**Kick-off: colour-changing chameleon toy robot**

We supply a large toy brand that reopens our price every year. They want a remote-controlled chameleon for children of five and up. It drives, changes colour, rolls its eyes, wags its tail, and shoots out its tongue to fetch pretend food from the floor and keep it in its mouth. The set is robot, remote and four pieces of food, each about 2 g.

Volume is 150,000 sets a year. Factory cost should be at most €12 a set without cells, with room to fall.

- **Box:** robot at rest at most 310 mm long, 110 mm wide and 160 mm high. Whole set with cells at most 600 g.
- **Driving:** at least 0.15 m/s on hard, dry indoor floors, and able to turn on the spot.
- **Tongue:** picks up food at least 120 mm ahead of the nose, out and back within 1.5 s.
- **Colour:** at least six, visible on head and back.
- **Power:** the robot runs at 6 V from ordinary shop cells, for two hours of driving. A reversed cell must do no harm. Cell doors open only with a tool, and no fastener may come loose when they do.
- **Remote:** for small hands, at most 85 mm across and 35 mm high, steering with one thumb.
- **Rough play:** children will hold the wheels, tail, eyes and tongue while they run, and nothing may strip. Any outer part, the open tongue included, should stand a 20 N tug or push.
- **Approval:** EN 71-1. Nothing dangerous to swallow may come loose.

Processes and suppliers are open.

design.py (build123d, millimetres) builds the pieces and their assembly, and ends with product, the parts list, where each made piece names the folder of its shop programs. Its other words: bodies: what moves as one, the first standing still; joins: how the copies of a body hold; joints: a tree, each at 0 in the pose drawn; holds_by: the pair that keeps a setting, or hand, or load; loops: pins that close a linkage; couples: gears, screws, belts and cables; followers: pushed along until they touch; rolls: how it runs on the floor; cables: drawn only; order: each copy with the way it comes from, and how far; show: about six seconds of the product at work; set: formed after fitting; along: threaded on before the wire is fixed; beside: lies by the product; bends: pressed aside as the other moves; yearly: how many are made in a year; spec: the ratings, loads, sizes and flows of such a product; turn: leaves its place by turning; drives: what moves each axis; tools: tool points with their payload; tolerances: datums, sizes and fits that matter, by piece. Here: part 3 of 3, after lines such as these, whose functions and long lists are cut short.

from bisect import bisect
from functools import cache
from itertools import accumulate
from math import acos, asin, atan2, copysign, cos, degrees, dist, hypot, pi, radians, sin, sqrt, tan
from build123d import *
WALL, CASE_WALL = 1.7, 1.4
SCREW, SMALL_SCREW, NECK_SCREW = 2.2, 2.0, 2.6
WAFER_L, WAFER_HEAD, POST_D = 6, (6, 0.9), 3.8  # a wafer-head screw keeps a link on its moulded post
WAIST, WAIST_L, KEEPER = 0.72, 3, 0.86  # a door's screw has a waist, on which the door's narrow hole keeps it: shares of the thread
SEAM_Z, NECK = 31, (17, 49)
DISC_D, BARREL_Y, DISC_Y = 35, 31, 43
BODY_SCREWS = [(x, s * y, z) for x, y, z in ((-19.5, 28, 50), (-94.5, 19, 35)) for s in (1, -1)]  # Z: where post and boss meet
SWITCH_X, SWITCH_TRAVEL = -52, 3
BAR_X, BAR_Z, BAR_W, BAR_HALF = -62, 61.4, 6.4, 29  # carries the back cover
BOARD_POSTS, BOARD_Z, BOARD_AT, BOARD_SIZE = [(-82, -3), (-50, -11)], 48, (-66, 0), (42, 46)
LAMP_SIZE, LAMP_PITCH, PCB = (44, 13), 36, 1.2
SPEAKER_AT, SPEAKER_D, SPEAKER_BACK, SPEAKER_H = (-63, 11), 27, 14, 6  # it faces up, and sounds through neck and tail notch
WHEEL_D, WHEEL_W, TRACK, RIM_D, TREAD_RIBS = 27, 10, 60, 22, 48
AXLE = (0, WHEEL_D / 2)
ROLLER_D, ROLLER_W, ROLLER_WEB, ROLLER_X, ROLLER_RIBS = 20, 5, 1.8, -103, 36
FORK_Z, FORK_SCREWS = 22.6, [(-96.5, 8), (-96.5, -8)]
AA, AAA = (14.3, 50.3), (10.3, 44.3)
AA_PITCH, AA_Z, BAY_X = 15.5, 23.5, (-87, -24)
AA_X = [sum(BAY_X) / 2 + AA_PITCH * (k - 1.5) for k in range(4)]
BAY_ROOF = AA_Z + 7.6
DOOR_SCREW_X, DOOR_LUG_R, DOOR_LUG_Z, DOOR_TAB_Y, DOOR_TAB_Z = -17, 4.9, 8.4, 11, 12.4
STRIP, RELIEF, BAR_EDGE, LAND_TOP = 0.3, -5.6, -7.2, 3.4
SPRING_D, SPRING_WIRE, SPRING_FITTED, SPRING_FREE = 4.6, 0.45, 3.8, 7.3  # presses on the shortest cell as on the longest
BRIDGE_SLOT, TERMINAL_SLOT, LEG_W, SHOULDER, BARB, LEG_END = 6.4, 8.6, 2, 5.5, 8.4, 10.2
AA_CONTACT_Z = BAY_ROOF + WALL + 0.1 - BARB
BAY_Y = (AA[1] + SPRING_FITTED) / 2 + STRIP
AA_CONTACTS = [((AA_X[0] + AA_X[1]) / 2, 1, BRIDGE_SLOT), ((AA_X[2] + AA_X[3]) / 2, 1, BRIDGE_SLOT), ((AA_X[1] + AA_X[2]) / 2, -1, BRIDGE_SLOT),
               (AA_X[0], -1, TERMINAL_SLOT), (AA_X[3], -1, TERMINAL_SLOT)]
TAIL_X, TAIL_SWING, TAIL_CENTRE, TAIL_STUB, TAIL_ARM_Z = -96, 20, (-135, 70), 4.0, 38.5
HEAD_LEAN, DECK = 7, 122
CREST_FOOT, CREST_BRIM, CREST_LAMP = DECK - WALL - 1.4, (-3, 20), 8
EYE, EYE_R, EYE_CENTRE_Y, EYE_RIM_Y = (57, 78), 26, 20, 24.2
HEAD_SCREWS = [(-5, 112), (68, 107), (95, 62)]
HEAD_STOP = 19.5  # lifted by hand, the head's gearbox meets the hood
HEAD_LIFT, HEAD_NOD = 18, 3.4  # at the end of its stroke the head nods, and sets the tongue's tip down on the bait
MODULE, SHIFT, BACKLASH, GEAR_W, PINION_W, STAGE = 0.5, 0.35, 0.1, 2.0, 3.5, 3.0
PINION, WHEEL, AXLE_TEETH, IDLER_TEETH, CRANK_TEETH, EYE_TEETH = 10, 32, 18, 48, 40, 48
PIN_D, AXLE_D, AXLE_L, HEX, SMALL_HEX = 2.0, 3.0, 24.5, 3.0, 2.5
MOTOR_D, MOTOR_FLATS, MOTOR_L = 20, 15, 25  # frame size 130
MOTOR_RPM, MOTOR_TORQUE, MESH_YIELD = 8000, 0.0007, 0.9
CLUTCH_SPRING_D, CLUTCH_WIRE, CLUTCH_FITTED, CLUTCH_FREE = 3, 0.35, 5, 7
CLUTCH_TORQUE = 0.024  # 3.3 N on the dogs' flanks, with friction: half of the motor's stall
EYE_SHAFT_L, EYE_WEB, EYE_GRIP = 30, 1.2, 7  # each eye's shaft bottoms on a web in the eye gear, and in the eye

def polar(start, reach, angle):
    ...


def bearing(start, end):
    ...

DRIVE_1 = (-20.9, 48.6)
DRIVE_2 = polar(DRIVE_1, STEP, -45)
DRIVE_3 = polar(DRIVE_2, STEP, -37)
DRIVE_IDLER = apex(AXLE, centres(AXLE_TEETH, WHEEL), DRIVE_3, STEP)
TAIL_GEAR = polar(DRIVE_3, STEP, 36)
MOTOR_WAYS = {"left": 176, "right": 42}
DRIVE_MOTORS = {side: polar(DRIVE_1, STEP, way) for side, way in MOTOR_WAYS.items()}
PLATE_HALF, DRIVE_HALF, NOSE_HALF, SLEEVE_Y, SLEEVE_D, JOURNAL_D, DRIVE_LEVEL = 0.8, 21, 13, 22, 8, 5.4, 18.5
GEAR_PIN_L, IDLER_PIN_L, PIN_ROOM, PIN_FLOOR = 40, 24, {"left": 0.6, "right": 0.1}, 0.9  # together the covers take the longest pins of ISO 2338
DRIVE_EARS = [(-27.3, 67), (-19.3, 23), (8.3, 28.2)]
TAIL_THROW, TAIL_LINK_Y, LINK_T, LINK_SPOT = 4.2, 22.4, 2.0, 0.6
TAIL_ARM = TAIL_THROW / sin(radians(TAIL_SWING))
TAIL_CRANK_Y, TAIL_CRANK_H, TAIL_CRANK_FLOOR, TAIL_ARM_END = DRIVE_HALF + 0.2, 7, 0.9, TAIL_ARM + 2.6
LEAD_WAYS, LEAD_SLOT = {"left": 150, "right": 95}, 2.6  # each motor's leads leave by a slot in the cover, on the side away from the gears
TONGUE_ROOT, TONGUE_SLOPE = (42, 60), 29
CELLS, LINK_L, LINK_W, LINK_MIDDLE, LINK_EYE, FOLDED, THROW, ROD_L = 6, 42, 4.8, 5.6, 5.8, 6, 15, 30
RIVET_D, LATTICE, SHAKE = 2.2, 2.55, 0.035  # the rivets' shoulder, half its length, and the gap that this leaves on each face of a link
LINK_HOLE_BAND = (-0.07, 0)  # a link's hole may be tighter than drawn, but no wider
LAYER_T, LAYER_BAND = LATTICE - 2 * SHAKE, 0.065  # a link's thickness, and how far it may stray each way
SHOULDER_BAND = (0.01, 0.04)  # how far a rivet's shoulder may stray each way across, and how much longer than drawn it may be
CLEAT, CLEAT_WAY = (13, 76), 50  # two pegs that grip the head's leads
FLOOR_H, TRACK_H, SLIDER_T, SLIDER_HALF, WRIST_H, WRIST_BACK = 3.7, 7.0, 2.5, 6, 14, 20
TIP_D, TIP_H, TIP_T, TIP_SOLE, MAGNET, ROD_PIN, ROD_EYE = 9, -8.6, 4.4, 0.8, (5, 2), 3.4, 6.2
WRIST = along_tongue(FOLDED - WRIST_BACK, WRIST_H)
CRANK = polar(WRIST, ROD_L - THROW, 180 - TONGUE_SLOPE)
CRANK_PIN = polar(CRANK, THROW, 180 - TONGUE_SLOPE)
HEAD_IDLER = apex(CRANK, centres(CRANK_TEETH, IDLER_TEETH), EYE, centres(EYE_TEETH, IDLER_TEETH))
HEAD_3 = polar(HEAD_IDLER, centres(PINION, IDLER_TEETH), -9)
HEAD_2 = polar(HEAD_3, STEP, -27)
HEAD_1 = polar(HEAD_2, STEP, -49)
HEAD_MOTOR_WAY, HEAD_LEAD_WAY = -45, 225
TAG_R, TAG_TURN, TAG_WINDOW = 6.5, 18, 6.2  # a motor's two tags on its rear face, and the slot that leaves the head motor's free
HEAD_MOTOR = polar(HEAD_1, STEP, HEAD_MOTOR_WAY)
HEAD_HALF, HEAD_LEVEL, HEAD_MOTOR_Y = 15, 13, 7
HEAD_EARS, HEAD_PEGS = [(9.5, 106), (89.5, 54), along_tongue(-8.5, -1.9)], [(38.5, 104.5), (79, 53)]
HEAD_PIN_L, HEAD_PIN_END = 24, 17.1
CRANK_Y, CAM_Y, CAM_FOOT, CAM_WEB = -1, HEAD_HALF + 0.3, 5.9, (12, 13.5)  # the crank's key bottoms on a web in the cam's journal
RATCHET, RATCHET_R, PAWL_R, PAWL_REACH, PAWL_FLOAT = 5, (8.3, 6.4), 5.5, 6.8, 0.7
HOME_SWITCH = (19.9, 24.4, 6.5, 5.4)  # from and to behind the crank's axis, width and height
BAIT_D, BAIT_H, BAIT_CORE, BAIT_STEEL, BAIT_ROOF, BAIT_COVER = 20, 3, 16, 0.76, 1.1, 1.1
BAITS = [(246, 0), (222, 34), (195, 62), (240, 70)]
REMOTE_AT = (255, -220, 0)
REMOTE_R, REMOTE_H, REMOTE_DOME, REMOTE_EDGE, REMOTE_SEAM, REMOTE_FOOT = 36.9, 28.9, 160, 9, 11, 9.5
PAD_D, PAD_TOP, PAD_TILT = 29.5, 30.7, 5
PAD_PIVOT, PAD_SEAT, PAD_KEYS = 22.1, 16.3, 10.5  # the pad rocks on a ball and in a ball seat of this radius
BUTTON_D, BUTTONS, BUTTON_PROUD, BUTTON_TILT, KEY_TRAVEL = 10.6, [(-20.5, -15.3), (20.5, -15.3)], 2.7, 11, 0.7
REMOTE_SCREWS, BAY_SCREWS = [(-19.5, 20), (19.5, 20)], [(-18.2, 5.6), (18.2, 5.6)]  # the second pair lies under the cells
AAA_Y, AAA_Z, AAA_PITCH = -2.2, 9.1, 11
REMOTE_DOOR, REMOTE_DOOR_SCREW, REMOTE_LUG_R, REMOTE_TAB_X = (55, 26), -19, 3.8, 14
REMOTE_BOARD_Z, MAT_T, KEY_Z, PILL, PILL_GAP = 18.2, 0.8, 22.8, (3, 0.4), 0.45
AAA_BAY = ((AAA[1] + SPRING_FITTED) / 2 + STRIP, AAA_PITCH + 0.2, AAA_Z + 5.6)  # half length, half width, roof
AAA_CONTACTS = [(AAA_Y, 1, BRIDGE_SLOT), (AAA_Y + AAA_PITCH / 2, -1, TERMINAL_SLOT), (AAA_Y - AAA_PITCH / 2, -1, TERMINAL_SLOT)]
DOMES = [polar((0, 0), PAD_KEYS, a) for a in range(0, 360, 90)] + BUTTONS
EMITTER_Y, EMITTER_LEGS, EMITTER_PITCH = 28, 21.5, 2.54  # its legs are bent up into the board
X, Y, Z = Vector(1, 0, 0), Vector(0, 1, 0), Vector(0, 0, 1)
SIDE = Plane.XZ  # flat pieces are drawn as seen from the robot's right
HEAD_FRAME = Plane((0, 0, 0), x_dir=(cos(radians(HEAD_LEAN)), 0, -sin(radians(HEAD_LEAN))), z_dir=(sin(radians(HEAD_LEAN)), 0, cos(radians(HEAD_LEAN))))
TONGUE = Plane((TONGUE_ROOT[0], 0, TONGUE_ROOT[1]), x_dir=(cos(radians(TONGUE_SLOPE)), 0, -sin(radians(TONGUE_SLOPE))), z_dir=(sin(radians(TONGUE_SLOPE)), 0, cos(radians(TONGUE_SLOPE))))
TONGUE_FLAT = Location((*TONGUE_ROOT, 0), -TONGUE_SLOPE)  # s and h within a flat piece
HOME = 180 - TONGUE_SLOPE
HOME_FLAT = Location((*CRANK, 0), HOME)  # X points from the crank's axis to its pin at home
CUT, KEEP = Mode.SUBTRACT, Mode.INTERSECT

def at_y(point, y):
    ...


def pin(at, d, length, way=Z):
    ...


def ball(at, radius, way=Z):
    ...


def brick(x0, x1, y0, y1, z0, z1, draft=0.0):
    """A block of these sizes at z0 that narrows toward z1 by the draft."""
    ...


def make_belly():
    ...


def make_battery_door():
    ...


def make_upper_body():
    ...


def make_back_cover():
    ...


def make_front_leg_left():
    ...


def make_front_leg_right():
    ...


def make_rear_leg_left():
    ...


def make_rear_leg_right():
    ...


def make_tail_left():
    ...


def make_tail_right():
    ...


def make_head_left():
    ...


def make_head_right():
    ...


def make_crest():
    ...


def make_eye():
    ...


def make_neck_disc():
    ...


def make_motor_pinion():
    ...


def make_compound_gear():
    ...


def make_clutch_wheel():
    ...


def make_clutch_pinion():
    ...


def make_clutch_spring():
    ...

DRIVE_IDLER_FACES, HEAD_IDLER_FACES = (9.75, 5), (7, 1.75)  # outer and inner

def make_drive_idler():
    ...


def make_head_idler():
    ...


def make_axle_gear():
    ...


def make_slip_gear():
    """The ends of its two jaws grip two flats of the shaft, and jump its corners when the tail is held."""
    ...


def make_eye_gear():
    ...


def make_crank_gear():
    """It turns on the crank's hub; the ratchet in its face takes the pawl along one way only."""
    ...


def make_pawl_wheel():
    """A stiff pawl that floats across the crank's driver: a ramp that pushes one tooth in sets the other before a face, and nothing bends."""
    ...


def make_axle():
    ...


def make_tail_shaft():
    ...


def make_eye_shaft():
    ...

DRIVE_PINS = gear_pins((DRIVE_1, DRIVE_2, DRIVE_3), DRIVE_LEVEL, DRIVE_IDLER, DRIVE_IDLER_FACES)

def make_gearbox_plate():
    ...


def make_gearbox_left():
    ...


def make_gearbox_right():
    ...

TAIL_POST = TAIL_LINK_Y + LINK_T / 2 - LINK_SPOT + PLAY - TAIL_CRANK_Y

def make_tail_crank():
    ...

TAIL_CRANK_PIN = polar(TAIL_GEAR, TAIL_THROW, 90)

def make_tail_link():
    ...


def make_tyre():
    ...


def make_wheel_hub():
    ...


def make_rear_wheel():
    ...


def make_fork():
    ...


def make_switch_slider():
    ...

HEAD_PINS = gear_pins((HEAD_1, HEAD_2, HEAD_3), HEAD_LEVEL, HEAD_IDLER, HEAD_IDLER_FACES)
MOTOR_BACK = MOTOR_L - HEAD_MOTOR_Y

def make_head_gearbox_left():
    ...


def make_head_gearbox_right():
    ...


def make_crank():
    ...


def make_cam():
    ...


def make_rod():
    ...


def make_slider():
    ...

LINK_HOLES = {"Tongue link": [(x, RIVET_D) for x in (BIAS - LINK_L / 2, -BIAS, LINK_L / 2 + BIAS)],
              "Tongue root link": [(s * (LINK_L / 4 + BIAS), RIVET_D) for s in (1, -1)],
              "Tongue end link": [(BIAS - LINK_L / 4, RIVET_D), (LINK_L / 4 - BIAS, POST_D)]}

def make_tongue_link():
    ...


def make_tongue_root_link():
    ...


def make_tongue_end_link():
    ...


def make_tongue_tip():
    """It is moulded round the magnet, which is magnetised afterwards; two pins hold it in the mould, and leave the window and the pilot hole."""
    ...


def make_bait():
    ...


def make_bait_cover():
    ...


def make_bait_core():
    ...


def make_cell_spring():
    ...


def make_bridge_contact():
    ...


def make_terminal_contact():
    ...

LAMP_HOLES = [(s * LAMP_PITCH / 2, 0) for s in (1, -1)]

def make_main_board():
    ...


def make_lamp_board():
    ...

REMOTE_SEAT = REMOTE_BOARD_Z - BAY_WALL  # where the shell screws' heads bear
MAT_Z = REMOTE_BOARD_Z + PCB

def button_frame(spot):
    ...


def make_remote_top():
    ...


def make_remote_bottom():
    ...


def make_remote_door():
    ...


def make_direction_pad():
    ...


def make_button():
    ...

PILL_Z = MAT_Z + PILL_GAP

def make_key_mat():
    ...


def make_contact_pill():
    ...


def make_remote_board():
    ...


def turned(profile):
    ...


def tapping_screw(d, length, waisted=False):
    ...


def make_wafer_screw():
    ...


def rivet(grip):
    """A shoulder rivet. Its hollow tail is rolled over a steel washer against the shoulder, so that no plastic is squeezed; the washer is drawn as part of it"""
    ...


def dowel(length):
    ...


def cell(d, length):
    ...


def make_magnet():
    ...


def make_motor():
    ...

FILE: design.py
def make_motor_shaft():
    return turned([(0, 0.1 - MOTOR_L), (PIN_D / 2, 0.1 - MOTOR_L), (PIN_D / 2, 9.3), (0.8, 9.5), (0, 9.5)])


def make_speaker():
    r = SPEAKER_D / 2
    return turned([(0, 0), (r, 0), (r, 2.6), (r - 2, 3), (SPEAKER_BACK / 2, 3.4), (SPEAKER_BACK / 2, SPEAKER_H), (0, SPEAKER_H)])


def make_power_switch():
    with BuildPart() as housing:
        add(brick(-6, 6, -3, 3, 0, 5.9))
        add(brick(-1 - SWITCH_TRAVEL / 2, 1 + SWITCH_TRAVEL / 2, -1.05, 1.05, 2.9, 6), mode=CUT)
    return housing.part


def make_switch_lever():
    with BuildPart() as lever:
        add(brick(-1, 1, -1, 1, 2.95, 11))
    return lever.part


def make_home_switch():
    near, far, wide, high = HOME_SWITCH
    with BuildPart() as switch:  # the rod's big end presses its lever within 8 degrees of home, where the cam dwells; it is drawn pressed
        add([brick(near, far, -wide / 2, wide / 2, 0.2, high), brick(THROW + ROD_EYE / 2, near, -0.6, 0.6, 2.3, 3.5)])
    return switch.part


def make_emitter():
    bend, rise = EMITTER_LEGS - EMITTER_Y, REMOTE_SEAM - REMOTE_BOARD_Z
    with BuildPart() as led:
        add([pin((0, 0, 0), 5.8, 1), pin((0, 0, 1), 5, 5.1), ball((0, 0, 6.1), 2.5)])
        for x in (EMITTER_PITCH / 2, -EMITTER_PITCH / 2):
            add([brick(x - 0.25, x + 0.25, -0.25, 0.25, bend, 0), brick(x - 0.25, x + 0.25, rise, 0.25, bend - 0.25, bend + 0.25)])
    return led.part


# ---------------------------------------------------------------- places
def spun(point, y, way, angle=0.0):
    """A piece on an axis across the robot: its Z points left (1) or right (-1), its X stands at that angle."""
    return Plane(at_y(point, y), x_dir=(cos(radians(angle)), 0, sin(radians(angle))), z_dir=Y * way).location


def facing(at, way):
    return Plane(at, z_dir=way).location

def meshed(centre, angle, teeth, other, other_teeth):
    """The angle at which the other gear's teeth fall into this one's gaps."""
    line = bearing(centre, other)
    return line + 180 + 180 / other_teeth - (angle - line) * teeth / other_teeth


def train(last, angle, *before):
    """The angles of the compound gears and the motor's pinion that lead up to a compound gear."""
    angles = [angle]
    for centre in before:
        angles.append(meshed(last, angles[-1], WHEEL, centre, PINION))
        last = centre
    return angles


THIRD_TURN = meshed(TAIL_GEAR, 90, WHEEL, DRIVE_3, PINION)
IDLER_TURN = meshed(DRIVE_3, THIRD_TURN, PINION, DRIVE_IDLER, WHEEL)
AXLE_TURN = meshed(DRIVE_IDLER, IDLER_TURN, WHEEL, AXLE, AXLE_TEETH)
DRIVE_TURNS = {side: train(DRIVE_3, THIRD_TURN, DRIVE_2, DRIVE_1, motor)[::-1] for side, motor in DRIVE_MOTORS.items()}
HEAD_IDLER_TURN = meshed(CRANK, HOME, CRANK_TEETH, HEAD_IDLER, IDLER_TEETH)
EYE_TURN = meshed(HEAD_IDLER, HEAD_IDLER_TURN, IDLER_TEETH, EYE, EYE_TEETH)
HEAD_TURNS = train(HEAD_3, meshed(HEAD_IDLER, HEAD_IDLER_TURN, IDLER_TEETH, HEAD_3, PINION), HEAD_2, HEAD_1, HEAD_MOTOR)[::-1]
SIDES = {"left": 1, "right": -1}
# each motor: centre, front face, the way its shaft points, its flat, its train's outer level and centres, and their angles
MOTORS = {**{side: (DRIVE_MOTORS[side], s * MOTOR_L / 2, s, MOTOR_WAYS[side], DRIVE_LEVEL, (DRIVE_1, DRIVE_2, DRIVE_3), DRIVE_TURNS[side]) for side, s in SIDES.items()},
          "head": (HEAD_MOTOR, HEAD_MOTOR_Y, 1, HEAD_MOTOR_WAY, HEAD_LEVEL, (HEAD_1, HEAD_2, HEAD_3), HEAD_TURNS)}
LEAN = degrees(asin(FOLDED / LINK_L))
SPREAD = LINK_L / 2 * cos(radians(LEAN))
PIVOTS = [(FOLDED * (k + 0.5), s * SPREAD) for k in range(CELLS) for s in (1, -1)] + [(FOLDED * k, 0) for k in range(2, CELLS)]
RIVETS = {"Rivet": 2 * LATTICE, "Root rivet": LATTICE + FLOOR_H + CASE_WALL + 0.35, "Slider rivet": LATTICE + TRACK_H + SLIDER_T + 0.15, "Fork rivet": 10}  # shoulders
FLAT, ON_TONGUE, ON_DECK, REMOTE = SIDE.location, TONGUE.location, HEAD_FRAME.location, Location(REMOTE_AT)
SWITCH_BACK, SWITCH_OFF = -BAY_Y - WALL - 0.15, SWITCH_X - SWITCH_TRAVEL / 2


def link_place(s, y, layer):
    return ON_TONGUE * Location((s, y, SHAKE if layer > 0 else SHAKE - LATTICE), layer * (90 - LEAN))


def robot_contact(x, side, _):
    return Plane((x, side * BAY_Y, AA_CONTACT_Z), x_dir=X * side, z_dir=-Y * side).location


def remote_contact(y, side, _):
    return REMOTE * Plane((side * AAA_BAY[0], y, AAA_Z), x_dir=-Y * side, z_dir=-X * side).location


# where each cell's spring stands; Z points to the plus end
AA_SEATS = [spun((x, AA_Z), -(-1) ** k * (BAY_Y - STRIP), (-1) ** k, 90) for k, x in enumerate(AA_X)]
AAA_SEATS = [REMOTE * facing((s * (AAA_BAY[0] - STRIP), AAA_Y + s * AAA_PITCH / 2, AAA_Z), -X * s) for s in (1, -1)]
SCREW_PLACES = {"body": [facing((x, y, z - WALL), -Z) for x, y, z in BODY_SCREWS],
                "cam": [spun(CRANK, CAM_WEB[1], 1)],
                "fork": [Pos(x, y, FORK_Z + WALL) for x, y in FORK_SCREWS],
                "board": [Pos(x, y, BOARD_Z + PCB) for x, y in BOARD_POSTS],
                "back": [facing((BAR_X, y, BAR_Z), -Z) for y, _ in LAMP_HOLES],
                "drive": [spun(p, -PLATE_HALF - 1.6, -1) for p in DRIVE_EARS],
                "head gearbox": [spun(p, -1.6, -1) for p in HEAD_EARS],
                "crest": [ON_DECK * facing((CREST_LAMP + x, 0, DECK + 2 - PCB), -Z) for x, _ in LAMP_HOLES],
                "head": [spun(p, -2 - WALL, -1) for p in HEAD_SCREWS]}
WAFER_PLACES = [ON_TONGUE * Pos(CELLS * FOLDED, 0, LATTICE), spun(TAIL_CRANK_PIN, -TAIL_CRANK_Y - TAIL_POST, -1), spun((TAIL_X, TAIL_ARM_Z), -TAIL_ARM_END, -1)]
# the main board's plugs: place on the board, angle, number of pins, JST series; battery, speaker and home switch fit their own sockets only
PLUGS = {"battery": (9, -19, 0, 2, "XH"), "left motor": (16.8, -19, 0, 2, "PH"), "right motor": (17.3, 7, 90, 2, "PH"), "head motor": (17.3, 0, 90, 2, "PH"),
         "speaker": (5, 19, 0, 2, "ZH"), "home switch": (15, 19, 0, 3, "ZH"), "back lamp": (-8, 19, 0, 4, "PH"), "crest lamp": (-17.6, 9, 90, 4, "PH")}
LEAD_D, SUPPLY_LEAD_D = 0.8, 1.1  # 28 AWG, and 24 AWG from the AA cells to the main board
JST_PITCH, REMOTE_CELL_PADS = {"XH": 2.5, "PH": 2, "ZH": 1.5}, (-20.3, 13)

if __name__ == "__main__":
    motor, motor_shaft, pinion, compound, drive_idler, axle_gear = make_motor(), make_motor_shaft(), make_motor_pinion(), make_compound_gear(), make_drive_idler(), make_axle_gear()
    axle, hub, tyre, eye, neck_disc, lamp_board = make_axle(), make_wheel_hub(), make_tyre(), make_eye(), make_neck_disc(), make_lamp_board()
    link, root_link, end_link, short_rivet = make_tongue_link(), make_tongue_root_link(), make_tongue_end_link(), rivet(RIVETS["Rivet"])
    bridge, terminal, spring = make_bridge_contact(), make_terminal_contact(), make_cell_spring()
    screw, neck_screw, remote_screw, aa, aaa = tapping_screw(SCREW, 8), tapping_screw(NECK_SCREW, 14), tapping_screw(SMALL_SCREW, 8), cell(*AA), cell(*AAA)
    long_pin, head_pin, bait, bait_core, bait_cover, button, pill = dowel(GEAR_PIN_L), dowel(HEAD_PIN_L), make_bait(), make_bait_core(), make_bait_cover(), make_button(), make_contact_pill()
    clutch_wheel, clutch_pinion, clutch_spring, eye_shaft, wafer_screw = make_clutch_wheel(), make_clutch_pinion(), make_clutch_spring(), make_eye_shaft(), make_wafer_screw()
    clutches = [spun(gears[2], way * (level - 2 * STAGE), -way, turns[3]) for _, _, way, _, level, gears, turns in MOTORS.values()]
    last_level, bait_seat = DRIVE_LEVEL - 3 * STAGE, BAIT_H - BAIT_ROOF - BAIT_STEEL
    assembly = Compound(children=[
        Location() * make_belly(),  # Belly-1
        Location() * make_upper_body(),  # Upper body-1
        Location() * make_back_cover(),  # Back cover-1
        Location() * make_battery_door(),  # Battery door-1
        FLAT * make_front_leg_left(),  # Front leg left-1
        FLAT * make_front_leg_right(),  # Front leg right-1
        FLAT * make_rear_leg_left(),  # Rear leg left-1
        FLAT * make_rear_leg_right(),  # Rear leg right-1
        FLAT * make_tail_left(),  # Tail left-1
        FLAT * make_tail_right(),  # Tail right-1
        Location() * make_head_left(),  # Head left-1
        Location() * make_head_right(),  # Head right-1
        ON_DECK * make_crest(),  # Crest-1
        *[spun(EYE, s * EYE_CENTRE_Y, s, EYE_TURN) * eye for s in (1, -1)],  # Eye
        *[spun(NECK, 0, s) * neck_disc for s in (1, -1)],  # Neck disc
        *[spun(AXLE, s * TRACK / 2, s, AXLE_TURN) * hub for s in (1, -1)],  # Wheel hub
        *[spun(AXLE, s * TRACK / 2, -1) * tyre for s in (1, -1)],  # Tyre
        *[spun(AXLE, s * (last_level - 1), s, AXLE_TURN) * axle for s in (1, -1)],  # Axle
        spun((ROLLER_X, ROLLER_D / 2), 0, -1) * make_rear_wheel(),  # Rear wheel-1
        Location() * make_fork(),  # Fork-1
        spun((ROLLER_X, ROLLER_D / 2), RIVETS["Fork rivet"] / 2, 1) * rivet(RIVETS["Fork rivet"]),  # Fork rivet-1
        FLAT * make_gearbox_plate(),  # Gearbox plate-1
        FLAT * make_gearbox_left(),  # Gearbox left-1
        FLAT * make_gearbox_right(),  # Gearbox right-1
        *[spun(at, face, way, flat) * motor for at, face, way, flat, *_ in MOTORS.values()],  # Motor
        *[spun(at, face, way) * motor_shaft for at, face, way, *_ in MOTORS.values()],  # Motor shaft
        *[spun(at, way * (level + 0.4), -way, turns[0]) * pinion for at, _, way, _, level, _, turns in MOTORS.values()],  # Motor pinion
        *[spun(g, way * (level - k * STAGE), -way, turns[k + 1]) * compound for _, _, way, _, level, gears, turns in MOTORS.values() for k, g in enumerate(gears[:2])],  # Compound gear
        *[place * clutch_wheel for place in clutches],  # Clutch wheel
        *[place * clutch_pinion for place in clutches],  # Clutch pinion
        *[place * Pos(0, 0, -CLUTCH_FITTED) * clutch_spring for place in clutches],  # Clutch spring
        *[spun(DRIVE_IDLER, s * DRIVE_IDLER_FACES[0], -s, IDLER_TURN) * drive_idler for s in (1, -1)],  # Drive idler
        *[spun(AXLE, s * (last_level + 1), -s, AXLE_TURN) * axle_gear for s in (1, -1)],  # Axle gear
        *[spun(g, -GEAR_PIN_L / 2, 1) * long_pin for g, _, _ in DRIVE_PINS[:3]],  # Gear pin
        spun(DRIVE_IDLER, -IDLER_PIN_L / 2, 1) * dowel(IDLER_PIN_L),  # Idler pin-1
        spun(TAIL_GEAR, -last_level, 1, 90) * make_slip_gear(),  # Slip gear-1
        spun(TAIL_GEAR, TAIL_CRANK_FLOOR - TAIL_CRANK_Y, 1, 90) * make_tail_shaft(),  # Tail shaft-1
        spun(TAIL_GEAR, -TAIL_CRANK_Y, 1, 90) * make_tail_crank(),  # Tail crank-1
        FLAT * make_tail_link(),  # Tail link-1
        FLAT * make_head_gearbox_left(),  # Head gearbox left-1
        FLAT * make_head_gearbox_right(),  # Head gearbox right-1
        *[spun(g, HEAD_PIN_END, -1) * head_pin for g, _, _ in HEAD_PINS],  # Head gear pin
        spun(HEAD_IDLER, HEAD_IDLER_FACES[1], 1, HEAD_IDLER_TURN) * make_head_idler(),  # Head idler-1
        spun(EYE, GEAR_W, 1, EYE_TURN) * make_eye_gear(),  # Eye gear-1
        *[spun(EYE, s * EYE_WEB, s, EYE_TURN) * eye_shaft for s in (1, -1)],  # Eye shaft
        spun(CRANK, 1.6, 1, HOME) * make_crank_gear(),  # Crank gear-1
        spun(polar(CRANK, PAWL_FLOAT, HOME), 3.1, 1, HOME) * make_pawl_wheel(),  # Pawl wheel-1
        spun(CRANK, CRANK_Y, 1, HOME) * make_crank(),  # Crank-1
        spun(CRANK, CAM_Y, 1, HOME) * make_cam(),  # Cam-1
        spun(CRANK_PIN, -1.45, -1, -TONGUE_SLOPE) * make_rod(),  # Rod-1
        FLAT * TONGUE_FLAT * Pos(FOLDED, 0) * make_slider(),  # Slider-1
        FLAT * HOME_FLAT * make_home_switch(),  # Home switch-1
        *[link_place(FOLDED * k, 0, layer) * link for k in range(1, CELLS) for layer in (1, -1)],  # Tongue link
        *[link_place(FOLDED / 4, layer * SPREAD / 2, layer) * root_link for layer in (1, -1)],  # Tongue root link
        *[link_place(FOLDED * (CELLS - 0.25), -layer * SPREAD / 2, layer) * end_link for layer in (1, -1)],  # Tongue end link
        *[ON_TONGUE * Pos(s, y, LATTICE) * short_rivet for s, y in PIVOTS],  # Rivet
        ON_TONGUE * Pos(0, 0, RIVETS["Root rivet"] - LATTICE) * rivet(RIVETS["Root rivet"]),  # Root rivet-1
        ON_TONGUE * Pos(FOLDED, 0, RIVETS["Slider rivet"] - LATTICE) * rivet(RIVETS["Slider rivet"]),  # Slider rivet-1
        ON_TONGUE * Pos(CELLS * FOLDED, 0) * make_tongue_tip(),  # Tongue tip-1
        ON_TONGUE * Pos(CELLS * FOLDED, 0, TIP_H + TIP_SOLE) * make_magnet(),  # Magnet-1
        *[place * wafer_screw for place in WAFER_PLACES],  # Wafer screw
        Pos(*BOARD_AT, BOARD_Z) * make_main_board(),  # Main board-1
        Location((BAR_X, 0, BAR_Z + WALL), 90) * lamp_board,  # Lamp board-1
        ON_DECK * Pos(CREST_LAMP, 0, DECK + 2 - PCB) * lamp_board,  # Lamp board-2
        facing((*SPEAKER_AT, BAY_ROOF + WALL + SPEAKER_H), -Z) * make_speaker(),  # Speaker-1
        spun((SWITCH_X, SEAM_Z), SWITCH_BACK, -1) * make_power_switch(),  # Power switch-1
        spun((SWITCH_OFF, SEAM_Z), SWITCH_BACK, -1) * make_switch_lever(),  # Switch lever-1
        spun((SWITCH_OFF, SEAM_Z), SWITCH_BACK - 6.8, -1) * make_switch_slider(),  # Switch slider-1
        *[place * bridge for place in (*(robot_contact(*c) for c in AA_CONTACTS[:3]), remote_contact(*AAA_CONTACTS[0]))],  # Bridge contact
        *[place * terminal for place in (*(robot_contact(*c) for c in AA_CONTACTS[3:]), *(remote_contact(*c) for c in AAA_CONTACTS[1:]))],  # Terminal contact
        *[seat * spring for seat in AA_SEATS + AAA_SEATS],  # Cell spring
        *[seat * Pos(0, 0, SPRING_FITTED) * aa for seat in AA_SEATS],  # AA cell
        *[place * screw for places in SCREW_PLACES.values() for place in places],  # Screw
        *[spun(NECK, s * (DISC_Y - 4.5), s) * neck_screw for s in (1, -1)],  # Neck screw
        facing((DOOR_SCREW_X, 0, DOOR_LUG_Z - 1.5), -Z) * tapping_screw(SCREW, 8, True),  # Door screw-1
        *[Pos(*spot) * bait for spot in BAITS],  # Bait
        *[Pos(*spot, bait_seat) * bait_core for spot in BAITS],  # Bait core
        *[facing((*spot, bait_seat), -Z) * bait_cover for spot in BAITS],  # Bait cover
        REMOTE * make_remote_top(),  # Remote top-1
        REMOTE * make_remote_bottom(),  # Remote bottom-1
        REMOTE * make_remote_door(),  # Remote door-1
        REMOTE * make_direction_pad(),  # Direction pad-1
        *[REMOTE * button_frame(spot) * button for spot in BUTTONS],  # Button
        REMOTE * make_key_mat(),  # Key mat-1
        *[REMOTE * Pos(*spot, PILL_Z) * pill for spot in DOMES],  # Contact pill
        REMOTE * Pos(0, 0, MAT_Z) * Rot(0, 180, 0) * make_remote_board(),  # Remote board-1
        REMOTE * spun((0, REMOTE_SEAM), EMITTER_Y, 1) * make_emitter(),  # Emitter-1
        *[seat * Pos(0, 0, SPRING_FITTED) * aaa for seat in AAA_SEATS],  # AAA cell
        *[REMOTE * facing((*p, REMOTE_SEAT), -Z) * remote_screw for p in REMOTE_SCREWS + BAY_SCREWS],  # Remote screw
        REMOTE * facing((0, REMOTE_DOOR_SCREW, 1.9), -Z) * tapping_screw(SMALL_SCREW, 8, True),  # Remote door screw-1
    ])


# ---------------------------------------------------------------- the product
def made(material, finish, *names):
    return {name: {"folder": name.lower().replace(" ", "_"), "material": material, "finish": finish} for name in names}


def copies(name, *numbers):
    return [f"{name}-{n}" for n in numbers]


def ones(*names):
    return [f"{name}-1" for name in names]


def screws(use):
    uses = [key for key, places in SCREW_PLACES.items() for _ in places]
    return [f"Screw-{k + 1}" for k, key in enumerate(uses) if key == use]


def hinge(name, on, at, axis=Y, **words):
    return {"name": name, "type": "hinge", "on": on, "moves": name, "at": at, "axis": axis, **words}


def follows(name, drive, teeth, drive_teeth, wheel, drive_wheel):
    return {"follows": name, "drive": drive, "ratio": -drive_teeth / teeth, "between": [wheel, drive_wheel]}


def put(names, way=None, travel=30, **words):
    return {"put": names if isinstance(names, list) else [names], **({"from": way, "travel": travel} if way else {}), **words}


def group(name, *steps):
    return {"group": name, "steps": list(steps)}


def tongue_point(s, y=0, h=0):
    return TONGUE.from_local_coords((s, y, h))


def remote_point(*at):
    return Vector(REMOTE_AT) + Vector(*at)


def plug(name):
    """The pins of a plug that carry a lead."""
    x, y, angle, pins, series = PLUGS[name]
    used = (0, 2) if pins == 3 else range(pins)
    return [Vector(*polar((BOARD_AT[0] + x, BOARD_AT[1] + y), JST_PITCH[series] * (k - (pins - 1) / 2), angle), BOARD_Z + PCB) for k in used]


def cleat(y, row):
    return [at_y(polar(polar(CLEAT, 0.42 * row, CLEAT_WAY + 90), reach, CLEAT_WAY), y) for reach in (-2.5, 2.5)]


def loom(colours, apart, *stops, d=LEAD_D):
    """Leads side by side along one way. A list among the stops gives each lead its own point; a body's name holds for the points after it."""
    rows, body = [], "frame"
    for stop in stops:
        if isinstance(stop, str):
            body = stop
        else:
            rows.append((body, stop if isinstance(stop, list) else [Vector(stop) + Vector(apart) * (n - (len(colours) - 1) / 2) for n in range(len(colours))]))
    ways = [(rows[min(k + 1, len(rows) - 1)][1][0] - rows[max(k - 1, 0)][1][0]).normalized() for k in range(len(rows))]
    return [{"d": d, "finish": f"{colour} plastic", "through": [[on, points[n], way] for (on, points), way in zip(rows, ways)]} for n, colour in enumerate(colours)]


UP, FORWARD, LAMP_LEADS, PAIR = TONGUE.z_dir, TONGUE.x_dir, ("white", "red", "green", "blue"), ("red", "black")
UPPER = ["Tongue root link-1", *copies("Tongue link", *range(1, 2 * CELLS - 2, 2)), "Tongue end link-1"]
LOWER = ["Tongue root link-2", *copies("Tongue link", *range(2, 2 * CELLS - 1, 2)), "Tongue end link-2"]
SPRUNG = ["Terminal contact-1", *copies("Bridge contact", 1, 3, 2, 4), "Terminal contact-4"]  # the contact under each spring
DRIVE_RATIO = (WHEEL / PINION) ** 3 * AXLE_TEETH / PINION
HEAD_RATIO = (WHEEL / PINION) ** 3 * CRANK_TEETH / PINION
MOTOR_NAME = "brushed DC motor 130, 6 V 0.3 A, 8000 rpm, knurled shaft, with suppressor"
SLACK_AT = (14, 85)
NECK_WAY = [(-36, 0, 70.5), (-24, 0, 73.5), (-11, 0, 71.5)]  # over the drive gearbox and under the hood


def drive(joint, number, ratio):
    """The peak is what the train's clutch lets through."""
    after_clutch = ratio / (WHEEL / PINION) ** 3 * MESH_YIELD ** 2
    return {"joint": joint, "by": [f"Motor-{number}", f"Motor shaft-{number}"], "rated": round(MOTOR_TORQUE * ratio * MESH_YIELD ** 5, 3),
            "peak": round(CLUTCH_TORQUE * after_clutch, 3), "speed": round(6 * MOTOR_RPM / ratio)}


def stages(n):
    """The wheel and the pinion of each stage of a train."""
    return [(f"Compound gear-{2 * n - k}",) * 2 for k in (1, 0)] + [(f"Clutch wheel-{n}", f"Clutch pinion-{n}")]


def gear_steps(side, n):
    gears = [f"{name}-{n}" for name in ("Axle gear", "Drive idler")] + ["Slip gear-1"] * (side == "right")
    gears += [f"Clutch {name}-{n}" for name in ("pinion", "wheel", "spring")] + copies("Compound gear", 2 * n, 2 * n - 1)
    return [put(name, Y * SIDES[side]) for name in (*gears, f"Gearbox {side}-1")]


def special_screw(name, d, start, length, grams):
    return {"bought": name, "finish": "zinc steel", "material": "steel", "grams": grams, "threads": [{"male": True, "d": d, "pitch": -0.8, "from": [0, 0, -start], "to": [0, 0, -length]}]}


def motor_lead(name):
    """The way from a drive motor's two tags out through the slot in the other side's cover."""
    spot = lambda reach, turn, back: at_y(polar(DRIVE_MOTORS[name], reach, LEAD_WAYS[name] + turn), -SIDES[name] * (MOTOR_L / 2 + back))
    return [[spot(reach, s * turn, back) for s in (1, -1)] for reach, turn, back in ((TAG_R, TAG_TURN, 0), (8.8, 6, 1.4), (11.4, 2.6, 1.4), (13.4, 2.2, 1.4))]


def head_motor_lead():
    """The way in through the window of the head motor's pocket, to its two tags."""
    spot = lambda reach, turn, back: at_y(polar(HEAD_MOTOR, reach, HEAD_LEAD_WAY + turn), -MOTOR_BACK - back)
    return [[spot(reach, s * turn, back) for s in (1, -1)] for reach, turn, back in ((13, -3, 3.4), (8.4, -TAG_TURN / 2, 2.8), (TAG_R, -TAG_TURN, 0))]


def slack(radius, y):
    """One turn of spare lead in the head's right cheek, which lets the head lie beside the body."""
    return [at_y(polar(SLACK_AT, radius, a), y - min(k, 7 - k, 2) * 2) for k, a in enumerate(range(-70, 246, 45))]


product = {
    "name": "Robo Chameleon with remote and baits",
    "yearly": 150000,
    "pieces": {
        **made("ABS", "white plastic", "Belly", "Upper body", "Battery door", "Front leg left", "Front leg right", "Rear leg left", "Rear leg right", "Tail left", "Tail right",
               "Head left", "Head right", "Eye", "Neck disc", "Wheel hub", "Fork", "Switch slider", "Bait", "Bait cover", "Remote top", "Remote bottom", "Remote door"),
        **made("ABS", "#b9e6f5 plastic", "Back cover", "Crest"),
        **made("ABS", "#4aa3df plastic", "Direction pad", "Button"),
        **made("ABS", "light grey plastic", "Gearbox plate", "Gearbox left", "Gearbox right", "Head gearbox left", "Head gearbox right"),
        **made("acetal (POM)", "#efe9d8 plastic", "Motor pinion", "Compound gear", "Clutch wheel", "Clutch pinion", "Drive idler", "Axle gear", "Slip gear", "Tail crank", "Tail link",
               "Head idler", "Eye gear", "Crank gear", "Pawl wheel", "Crank", "Cam", "Rod", "Slider"),
        **made("acetal (POM)", "#f2d81e plastic", "Tongue link", "Tongue root link", "Tongue end link", "Tongue tip"),
        **made("acetal (POM)", "black plastic", "Rear wheel"),
        **made("TPE", "black rubber", "Tyre"),
        **made("silicone", "light grey rubber", "Key mat"),
        **made("cold-heading steel C10C", "steel", "Axle", "Tail shaft", "Eye shaft"),
        **made("spring steel", "steel", "Clutch spring"),
        **made("spring steel", "nickel", "Cell spring"),
        **made("galvanised steel DX51D", "zinc steel", "Bait core"),
        **made("stainless spring steel 301", "nickel", "Bridge contact", "Terminal contact"),
        **made("FR4", "green plastic", "Main board", "Lamp board", "Remote board"),
        "Motor": {"bought": MOTOR_NAME, "finish": "zinc steel", "material": "steel", "grams": 16},
        "Motor shaft": {"bought": MOTOR_NAME, "finish": "steel", "material": "steel", "grams": 0.85},
        "Power switch": {"bought": "slide switch 1P2T 12 V 3 A", "finish": "zinc steel", "material": "steel", "grams": 0.8},
        "Switch lever": {"bought": "slide switch 1P2T 12 V 3 A", "finish": "black plastic", "material": "PA6", "grams": 0.1},
        "Home switch": {"bought": "detector switch 5 V 10 mA, overtravel 1.5 mm", "finish": "black plastic", "material": "PA6", "grams": 0.4},
        "Speaker": {"bought": "speaker 27 mm 8 ohm 0.25 W", "finish": "zinc steel", "material": "steel", "grams": 5},
        "Emitter": {"bought": "infrared LED 5 mm 940 nm 100 mA", "finish": "clear", "material": "epoxy", "grams": 0.3},
        "Contact pill": {"bought": "conductive carbon pill 3 x 0.4", "finish": "black rubber", "material": "silicone", "grams": 0.01},
        "Magnet": {"bought": "ferrite disc magnet 5 x 2, grade Y30", "finish": "black plastic", "material": "ferrite", "grams": 0.2},
        "AA cell": {"bought": "CELL AA", "grams": 23}, "AAA cell": {"bought": "CELL AAA", "grams": 11.5},
        "Screw": {"bought": "TAPPING 2.2x8"}, "Neck screw": {"bought": "TAPPING 2.6x14"}, "Remote screw": {"bought": "TAPPING 2x8"},
        **{name: {"bought": f"ISO2338 2x{length}"} for name, length in (("Gear pin", GEAR_PIN_L), ("Idler pin", IDLER_PIN_L), ("Head gear pin", HEAD_PIN_L))},
        "Wafer screw": special_screw("wafer-head tapping screw 2 x 6", SMALL_SCREW, 0, WAFER_L, 0.3),
        "Door screw": special_screw("captive tapping screw 2.2 x 8", SCREW, WAIST_L, 8, 0.35),
        "Remote door screw": special_screw("captive tapping screw 2 x 8", SMALL_SCREW, WAIST_L, 8, 0.3),
        **{name: {"bought": f"semi-tubular shoulder rivet {RIVET_D} x {grip:.1f} with washer, shoulder held to +/-{SHOULDER_BAND[0]} across and +{SHOULDER_BAND[1]}/-0 in length",
                  "finish": "zinc steel", "material": "steel", "grams": round(0.08 + 0.03 * grip, 2), "set": True}
           for name, grip in RIVETS.items()},
    },
    "tolerances": {name: {"datums": [(-LINK_W, 0, 0)],
                          "features": [*({"at": (x, 0, LATTICE / 2), "size": LINK_HOLE_BAND} for x, _ in holes), {"at": (-LINK_W, 0, LAYER_T), "place": LAYER_BAND}]}
                   for name, holes in LINK_HOLES.items()},
    "bodies": {
        "frame": ["Belly-1"],
        **{f"{side} wheel": [f"{name}-{n}" for name in ("Wheel hub", "Tyre", "Axle", "Axle gear")] for n, side in enumerate(SIDES, 1)},
        **{f"{side} idler": [f"Drive idler-{n}"] for n, side in enumerate(SIDES, 1)},
        **{f"{name} rotor": [f"Motor shaft-{n}", f"Motor pinion-{n}"] for n, name in enumerate(MOTORS, 1)},
        **{f"{name} gear {k}": [f"Compound gear-{2 * n + k}"] for n, name in enumerate(MOTORS) for k in (1, 2)},
        **{f"{name} gear 3": [f"Clutch {piece}-{n}" for piece in ("pinion", "wheel", "spring")] for n, name in enumerate(MOTORS, 1)},  # engaged
        "rear wheel": ["Rear wheel-1"],
        "tail crank": [*ones("Slip gear", "Tail shaft", "Tail crank"), "Wafer screw-2"],  # the gear slips on the shaft at about 6 N mm
        "tail link": ["Tail link-1"],
        "tail": [*ones("Tail left", "Tail right"), "Wafer screw-3"],
        "head": [*ones("Head left", "Head right", "Crest", "Head gearbox left", "Head gearbox right", "Home switch", "Root rivet"), "Motor-3", "Lamp board-2",
                 *copies("Head gear pin", 1, 2, 3, 4), *screws("head gearbox"), *screws("crest"), *screws("head")],
        "head idler": ["Head idler-1"],
        "eyes": ["Eye gear-1", *copies("Eye shaft", 1, 2), *copies("Eye", 1, 2)],
        "tongue crank": [*ones("Crank gear", "Pawl wheel", "Crank", "Cam"), *screws("cam")],  # backward the gear freewheels on the pawl, and only the eyes turn
        "rod": ["Rod-1"],
        "tongue slider": ones("Slider", "Slider rivet"),
        **{f"upper link {k}": [name, *copies("Rivet", *[2 * k + 1] * (k < CELLS), *[2 * k] * (k > 0), *[2 * CELLS + k - 1] * (1 < k < CELLS))] for k, name in enumerate(UPPER)},
        **{f"lower link {k}": [name] for k, name in enumerate(LOWER)},
        "tongue tip": ones("Tongue tip", "Magnet", "Wafer screw"),
        "power switch": ones("Switch lever", "Switch slider"),
        "pad": ["Direction pad-1"], "feed button": ["Button-1"], "colour button": ["Button-2"],
    },
    "joins": [
        *([f"{a}-{n}", f"{b}-{n}", "press"] for n in (1, 2) for a, b in (("Axle", "Axle gear"), ("Axle", "Wheel hub"), ("Tyre", "Wheel hub"))),
        *([f"Motor pinion-{n}", f"Motor shaft-{n}", "press"] for n in (1, 2, 3)),
        ["Tail crank-1", "Tail shaft-1", "press"],
        ["Slip gear-1", "Tail shaft-1", "press"],  # only its two sprung jaws grip, as a detent
        *([name, f"Eye shaft-{n}", "press"] for n in (1, 2) for name in ("Eye gear-1", f"Eye-{n}")),
        *([name, "Gearbox plate-1", "press"] for name in (*copies("Gear pin", 1, 2, 3), "Idler pin-1")),
        *([name, "Head gearbox left-1", "press"] for name in copies("Head gear pin", 1, 2, 3, 4)),
        *([name, "Belly-1", "snap"] for name in (*copies("Bridge contact", 1, 2, 3), *copies("Terminal contact", 1, 2))),
        *([name, "Remote bottom-1", "snap"] for name in ("Bridge contact-4", *copies("Terminal contact", 3, 4))),
        *([f"Cell spring-{n}", name, "solder"] for n, name in enumerate(SPRUNG, 1)),
        *([f"{name}-{n}", f"Bait-{n}", "glue"] for name in ("Bait core", "Bait cover") for n in (1, 2, 3, 4)),
        *([f"Contact pill-{n}", "Key mat-1", "overmould"] for n in range(1, 7)),
        ["Tail left-1", "Tail right-1", "glue"], ["Magnet-1", "Tongue tip-1", "overmould"],
        ["Speaker-1", "Belly-1", "glue"], ["Home switch-1", "Head gearbox right-1", "glue"], ["Emitter-1", "Remote board-1", "solder"],
    ],

    "joints": [
        *(hinge(f"{side} wheel", "frame", at_y(AXLE, s * SLEEVE_Y)) for side, s in SIDES.items()),
        *(hinge(f"{side} idler", "frame", at_y(DRIVE_IDLER, s * 8)) for side, s in SIDES.items()),
        hinge("rear wheel", "frame", (ROLLER_X, 0, ROLLER_D / 2)),
        hinge("tail crank", "frame", at_y(TAIL_GEAR, -DRIVE_HALF)),
        hinge("tail link", "tail crank", at_y(TAIL_CRANK_PIN, -TAIL_LINK_Y)),
        hinge("tail", "frame", (TAIL_X, 0, TAIL_ARM_Z), Z, range=[-TAIL_SWING - 1.2, TAIL_SWING + 1.2]),
        hinge("head", "frame", at_y(NECK, 0), -Y, range=[0, HEAD_STOP]),
        *(hinge(f"{name} rotor", "head" if name == "head" else "frame", at_y(at, face)) for name, (at, face, *_) in MOTORS.items()),
        *(hinge(f"{name} gear {k + 1}", "head" if name == "head" else "frame", at_y(g, way * (level - k * STAGE - 2))) for name, (_, _, way, _, level, gears, _) in MOTORS.items() for k, g in enumerate(gears)),
        hinge("head idler", "head", at_y(HEAD_IDLER, 4)),
        hinge("eyes", "head", at_y(EYE, 0)),
        hinge("tongue crank", "head", at_y(CRANK, 10)),
        hinge("rod", "tongue crank", at_y(CRANK_PIN, -3)),
        {"name": "tongue slider", "type": "slide", "on": "head", "moves": "tongue slider", "at": tongue_point(FOLDED, 0, TRACK_H + 1), "axis": FORWARD, "range": [0, 2 * THROW]},
        *(hinge(f"{layer} link 0", "head", tongue_point(0), UP) for layer in ("upper", "lower")),
        *(hinge(f"{layer} link {k + 1}", f"{other} link {k}", tongue_point(FOLDED * (k + 0.5), s * SPREAD), UP) for k in range(CELLS) for layer, other, s in (("upper", "lower", -1), ("lower", "upper", 1))),
        hinge("tongue tip", f"upper link {CELLS}", tongue_point(CELLS * FOLDED), UP),
        {"name": "power switch", "type": "slide", "on": "frame", "moves": "power switch", "at": (SWITCH_OFF, -34, SEAM_Z), "axis": X, "range": [0, SWITCH_TRAVEL], "holds_by": ones("Switch lever", "Power switch")},
        {"name": "pad", "type": "ball", "on": "frame", "moves": "pad", "at": remote_point(0, 0, PAD_PIVOT), "axis": Z, "range": {"tilt": [-PAD_TILT, PAD_TILT], "lean": [-PAD_TILT, PAD_TILT], "turn": [-2, 2]}},
        *({"name": name, "type": "slide", "on": "frame", "moves": name, "at": remote_point(*spot, KEY_Z + 2), "axis": -Z, "range": [0, KEY_TRAVEL]} for name, spot in zip(("feed button", "colour button"), BUTTONS)),
    ],
    "loops": [
        {"between": ["tail link", "tail"], "type": "slot", "at": (TAIL_X, -TAIL_ARM, TAIL_ARM_Z), "axis": Z, "along": Y},
        {"between": ["rod", "tongue slider"], "at": at_y(WRIST, -3), "axis": Y},
        *({"between": ["tongue slider", f"{layer} link 1"], "at": tongue_point(FOLDED), "axis": UP} for layer in ("upper", "lower")),
        *({"between": [f"upper link {k}", f"lower link {k}"], "at": tongue_point(FOLDED * k), "axis": UP} for k in range(2, CELLS)),
        {"between": ["tongue tip", f"lower link {CELLS}"], "at": tongue_point(CELLS * FOLDED), "axis": UP},
    ],
    "couples": [
        *(follows(f"{side} idler", f"{side} wheel", WHEEL, AXLE_TEETH, f"Drive idler-{n}", f"Axle gear-{n}") for n, side in enumerate(SIDES, 1)),
        *(follows(f"{side} gear 3", f"{side} idler", PINION, WHEEL, f"Clutch pinion-{n}", f"Drive idler-{n}") for n, side in enumerate(SIDES, 1)),
        follows("head idler", "tongue crank", IDLER_TEETH, CRANK_TEETH, "Head idler-1", "Crank gear-1"),
        follows("eyes", "head idler", EYE_TEETH, IDLER_TEETH, "Eye gear-1", "Head idler-1"),
        follows("head gear 3", "head idler", PINION, IDLER_TEETH, "Clutch pinion-3", "Head idler-1"),
        *(follows(f"{name} gear {k}", f"{name} gear {k + 1}", PINION, WHEEL, stages(n)[k - 1][1], stages(n)[k][0]) for n, name in enumerate(MOTORS, 1) for k in (2, 1)),
        *(follows(f"{name} rotor", f"{name} gear 1", PINION, WHEEL, f"Motor pinion-{n}", stages(n)[0][0]) for n, name in enumerate(MOTORS, 1)),
        follows("tail crank", "right gear 3", WHEEL, PINION, "Slip gear-1", "Clutch pinion-2"),
    ],
    "followers": [{"joint": "head", "between": ones("Cam", "Gearbox left"), "toward": -1}],
    "bends": [["Key mat-1", name] for name in ("Direction pad-1", "Button-1", "Button-2")],  # each pill goes down with its dome
    "drives": [drive("left wheel", 1, DRIVE_RATIO), drive("right wheel", 2, DRIVE_RATIO), drive("tongue crank", 3, HEAD_RATIO)],
    "tools": [{"on": "Tongue tip-1", "at": tongue_point(CELLS * FOLDED, 0, TIP_H), "payload_kg": 0.002}],
    "rolls": {"along": X, "wheels": [["left wheel", "Tyre-1"], ["right wheel", "Tyre-2"], ["rear wheel", "Rear wheel-1"]]},
    "beside": ["Remote bottom-1", *(copy for name in ("Bait", "Bait core", "Bait cover") for copy in copies(name, 1, 2, 3, 4))],
    # Robot, 6 V 3 A from four AA cells through the slide switch, the only hard stop, and a 2 A resettable fuse; the bay's ribs leave a reversed cell without contact:
    #   three motors, 0.3 A (0.45 A at a slipping clutch, 0.9 A at the start), each with a 0.35 A resettable fuse and a pair: left on driver U3, head on U4 (through the neck), right on U5;
    #   speaker, 0.2 A: Q4, a pair; both lamp boards, 60 mA each: Q1 to Q3, four leads each.
    # Robot, 3.3 V 20 mA from U1: controller U2, receiver U6, which looks up through the milky back cover, and the home switch on an input of U2, a pair through the neck.
    # Remote, 3 V 0.1 A from two AAA cells through a 0.2 A resettable fuse and Q2 against reversed cells: controller U1, six keys, and the emitter on Q1, soldered into the board.
    "cables": [
        *loom(("red",), X, (AA_X[3] - 3.5, -BAY_Y, AA_CONTACT_Z + LEG_END - 0.3), (-39, -30, 37.5), (-44, -32, 38), (SWITCH_X + 4, -32, SEAM_Z + 3), d=SUPPLY_LEAD_D),
        *loom(("red",), X, (SWITCH_X - 2, -30, SEAM_Z + 3), (-55, -28, 44), (-57.5, -26, 57), (-57.5, -22.5, 61.5), (-58, -19.2, 58.5), plug("battery")[0], d=SUPPLY_LEAD_D),
        *loom(("black",), X, (AA_X[0] + 3.5, -BAY_Y, AA_CONTACT_Z + LEG_END - 0.3), (-70, -28.5, 41), (-58, -29, 48), (-55.5, -26, 57), (-55.5, -22.5, 61.5), (-55.7, -19.2, 58.5), plug("battery")[1], d=SUPPLY_LEAD_D),
        *loom(PAIR, (0.5, 0, 0.9), *motor_lead("left"), (-46, -15.5, 59.5), (-48.6, -18.5, 58), plug("left motor")),
        *loom(PAIR, Y, *motor_lead("right"), (-19, 15, 70.5), (-31, 16, 66), (-43, 13, 61), (-48, 8, 57), plug("right motor")),
        *loom(PAIR, X, (SPEAKER_AT[0], SPEAKER_AT[1] + 10, BAY_ROOF + WALL + 2.8), (-63, 25.5, 35.5), (-63, 27.5, 42), (-62, 26.5, 52), (-60, 22, 57), plug("speaker")),
        # a loop under the back cover lets the back be held clear of the belly while its lamp is plugged in
        *loom(LAMP_LEADS, (0.7, 0.7, 0), plug("back lamp"), (-74, 19, 57), (-80, 17, 63), (-88, 8, 66), (-89, -4, 66), (-81, -10, 70), (-73, -4, 73), (-72, 7, 69), (-73, 11, 61), (-68, 7, 56),
              (BAR_X - 1, 1, 56.5), (BAR_X, 0, BAR_Z - 1), (BAR_X, 0, BAR_Z + WALL)),
        *loom(PAIR, Y, plug("head motor"), (-48, -3, 60), *((x, -6, z) for x, _, z in NECK_WAY), (-2, -10, 66.5), (5, -16, 65), "head", *slack(14, -21), *cleat(-16.4, -1), (30, -17, 81), (48, -19, 71),
              *head_motor_lead()),
        *loom(("yellow", "black"), Y, plug("home switch"), (-51, 16, 58), (-47, 3, 63), *((x, -9, z) for x, _, z in NECK_WAY), (-2, -13, 66.5), (5, -18.2, 65), "head", *slack(13, -22), *cleat(-18.4, -1),
              (17.5, -18, 84), (14, -18, 92), (6, -17.5, 97), *(at_y(polar(CRANK, HOME_SWITCH[1] + reach, HOME), y) for reach, y in ((3, -13), (5.5, -6), (3, -2.2), (0, -2.2)))),
        *loom(LAMP_LEADS, Y, plug("crest lamp"), (-81, 4, 58), (-70, -6, 58), (-52, -12, 58), (-44, -11, 63), *((x, -13, z - 1) for x, _, z in NECK_WAY), (-3, -16, 68), (4, -17.4, 67), "head",
              *slack(12, -22.5), *cleat(-17.4, 1), (18, -19, 88), (17, -19, 102), (19, -9, 114), HEAD_FRAME.from_local_coords((CREST_LAMP, 0, DECK + 2 - PCB))),
        # the remote's leads are long enough for its bottom to lie beside the board
        *(cable for colour, s in (("red", 1), ("black", -1))
          for cable in loom((colour,), X, remote_point(-AAA_BAY[0], AAA_Y + s * AAA_PITCH / 2 + 3.5, AAA_Z + LEG_END - 0.3),
                            *(remote_point(*spot) for spot in ((-27.5 + 0.5 * s, 4 + 4.5 * s, 19.5), (-29 + 0.5 * s, 8 + 2.5 * s, 13), (-26, 13, 7 + s), (-17, 13.2, 5.5 + 0.5 * s), (-8, 15, 5.5 + 0.5 * s),
                                                               (-6, 19, 8.5 + 0.5 * s), (-10, 17, 12 + 0.5 * s), (-16, 13 - s, 12.5), (REMOTE_CELL_PADS[0], REMOTE_CELL_PADS[1] - 1.8 * s, 15),
                                                               (REMOTE_CELL_PADS[0], REMOTE_CELL_PADS[1] - 1.8 * s, REMOTE_BOARD_Z))))),
    ],
    "order": [
        group("tail link", put("Tail crank-1"), put("Tail link-1", -Y), put("Wafer screw-2", -Y)),
        group("tail", put("Tail right-1"), put("Tail left-1", Y)),
        # each pinion is pressed on with an anvil under the rear end of its motor's shaft
        *(group(f"{name} motor", put([f"Motor-{n}", f"Motor shaft-{n}"]), put(f"Motor pinion-{n}", Y * way, 10)) for n, (name, (_, _, way, *_)) in enumerate(MOTORS.items(), 1)),
        # the tail crank is pressed on while the left side is open, with an anvil under the tail shaft's head
        group("drive", put("Gearbox plate-1"), put([*copies("Gear pin", 1, 2, 3), "Idler pin-1"], Y, 45), put("@left motor", Y, 40), put("Tail shaft-1", Y), put("@right motor", -Y, 40),
              *gear_steps("right", 2), put("@tail link", -Y), *gear_steps("left", 1), put(screws("drive"), -Y), put("@tail", Y), put("Wafer screw-3", -Y)),
        *(group(f"sprung contact {n}", put(name), put(f"Cell spring-{n}", way, 5)) for n, (name, way) in enumerate(zip(SPRUNG, (Y, -Y, Y, -Y, -X, X)), 1)),
        group("fork", put("Fork-1"), put("Rear wheel-1", -Z), put("Fork rivet-1", Y, 15)),
        group("switch", put(ones("Power switch", "Switch lever")), put("Switch slider-1", -Y, 10)),
        *(group(f"{side} wheel", put(f"Wheel hub-{n}"), put(f"Tyre-{n}", Y * s, 15), put(f"Axle-{n}", -Y * s, 15)) for n, (side, s) in enumerate(SIDES.items(), 1)),
        group("back", put("Upper body-1"), put("Lamp board-1", Z), put("Back cover-1", Z), put(screws("back"), -Z)),
        group("tip", put("Magnet-1"), put("Tongue tip-1", UP, 10)),
        group("tongue", put(LOWER[:-1]), put(UPPER[:-1], UP, 10), put(LOWER[-1], -UP, 10), put(UPPER[-1], UP, 10), put(copies("Rivet", *range(1, len(PIVOTS) + 1)), UP, 10),
              put("Root rivet-1", UP, 12), put("Slider-1", UP, 15), put("Slider rivet-1", UP, 15),
              put("@tip", -UP, 10), put("Wafer screw-1", UP, 12)),
        group("crank", put("Crank-1"), put("Crank gear-1", Y, 15), put("Pawl wheel-1", Y, 15)),
        group("head cover", put("Head gearbox right-1"), put("Home switch-1", Y)),
        group("crest", put("Crest-1"), put("Lamp board-2", -HEAD_FRAME.z_dir), put(screws("crest"), -HEAD_FRAME.z_dir)),
        group("head", put("Head gearbox left-1"), put(copies("Head gear pin", 1, 2, 3, 4), -Y),
              *(put(name, -Y) for name in ("Compound gear-5", "@head motor", "Compound gear-6", "Clutch spring-3", "Clutch wheel-3", "Clutch pinion-3", "Head idler-1", "Eye gear-1", "@crank")),
              put("Cam-1", Y), put(screws("cam"), Y), put("@tongue", -Y, 50), put("Rod-1", -Y), put("@head cover", -Y), put(screws("head gearbox"), -Y),
              *(put(f"{name}-{n}", Y * s, 35) for name in ("Eye shaft", "Eye") for n, s in enumerate(SIDES.values(), 1)),
              put("Head left-1", Y, 55), put("@crest", -Y, 40), put("Head right-1", -Y, 55), put(screws("head"), -Y, 45)),
        put("Belly-1"),
        put("Terminal contact-2", -Z, 40), *(put(f"@sprung contact {n}", -Z, 40) for n in (1, 2, 3, 4)),
        put("@fork", -Z), put(screws("fork"), Z), put("@switch", Z), put("Speaker-1", Z), put("@drive", Z, 70),
        put("@left wheel", Y), put("@right wheel", -Y), put("Main board-1", Z), put(screws("board"), Z),
        put(ones("Front leg left", "Front leg right", "Rear leg left", "Rear leg right"), Z, 50),
        # all leads are plugged in while back and head lie beside the belly; their slack is tucked in as each goes on
        put("@back", path=[(0, 0, 12), (4, 0, 0), (0, 0, 60)]), put(screws("body"), -Z, 60),
        put("@head", Z, 80, turn={"at": at_y(NECK, 0), "axis": -Y, "angle": HEAD_LIFT}),
        put("Neck disc-1", Y), put("Neck disc-2", -Y), put("Neck screw-1", Y), put("Neck screw-2", -Y),
        put(copies("AA cell", 1, 2, 3, 4), -Z, 35),
        put("Battery door-1", path=[(2.5, 0, -0.9), (0, 0, -30)], turn={"at": (BAY_X[0], 0, 7.5), "axis": Y, "angle": 15}), put("Door screw-1", -Z),
        put(copies("Bait", 1, 2, 3, 4), Z), put(copies("Bait core", 1, 2, 3, 4), -Z), put(copies("Bait cover", 1, 2, 3, 4), -Z),
        group("key mat", put(copies("Contact pill", *range(1, 7))), put("Key mat-1", Z)),
        group("remote base", put("Remote bottom-1"), put("Terminal contact-3", -Z), put("@sprung contact 5", -Z), put("@sprung contact 6", -Z)),
        group("remote board", put("Remote board-1"), put("Emitter-1", -Z, 15)),
        put("Remote top-1", Z), put(["Direction pad-1", *copies("Button", 1, 2)], -Z), put("@key mat", -Z), put("@remote board", -Z), put("@remote base", -Z),
        put(copies("Remote screw", 1, 2, 3, 4), -Z), put(copies("AAA cell", 1, 2), -Z),
        put("Remote door-1", path=[(0, -1.8, -0.2), (0, 0, -20)], turn={"at": remote_point(0, AAA_Y + REMOTE_DOOR[1] / 2, 0), "axis": X, "angle": 15}), put("Remote door screw-1", -Z),
    ],
    "show": [
        {"move": {"power switch": SWITCH_TRAVEL, "colour button": KEY_TRAVEL}, "seconds": 0.4},
        {"light": True, "move": {"colour button": 0, "pad.tilt": PAD_TILT}, "seconds": 0.3},
        {"move": {"roll": -150}, "seconds": 1.3}, {"move": {"pad.tilt": -PAD_TILT}, "seconds": 0.2}, {"move": {"roll": 0}, "seconds": 1.3},
        {"move": {"pad.tilt": 0, "feed button": KEY_TRAVEL}, "seconds": 0.3},
        {"move": {"tongue crank": 180, "feed button": 0}, "seconds": 1.2}, {"move": {"tongue crank": 360}, "seconds": 1.2},
    ],
    "spec": {"grams": 520, "volts": 6},  # the remote has its own 3 V
}
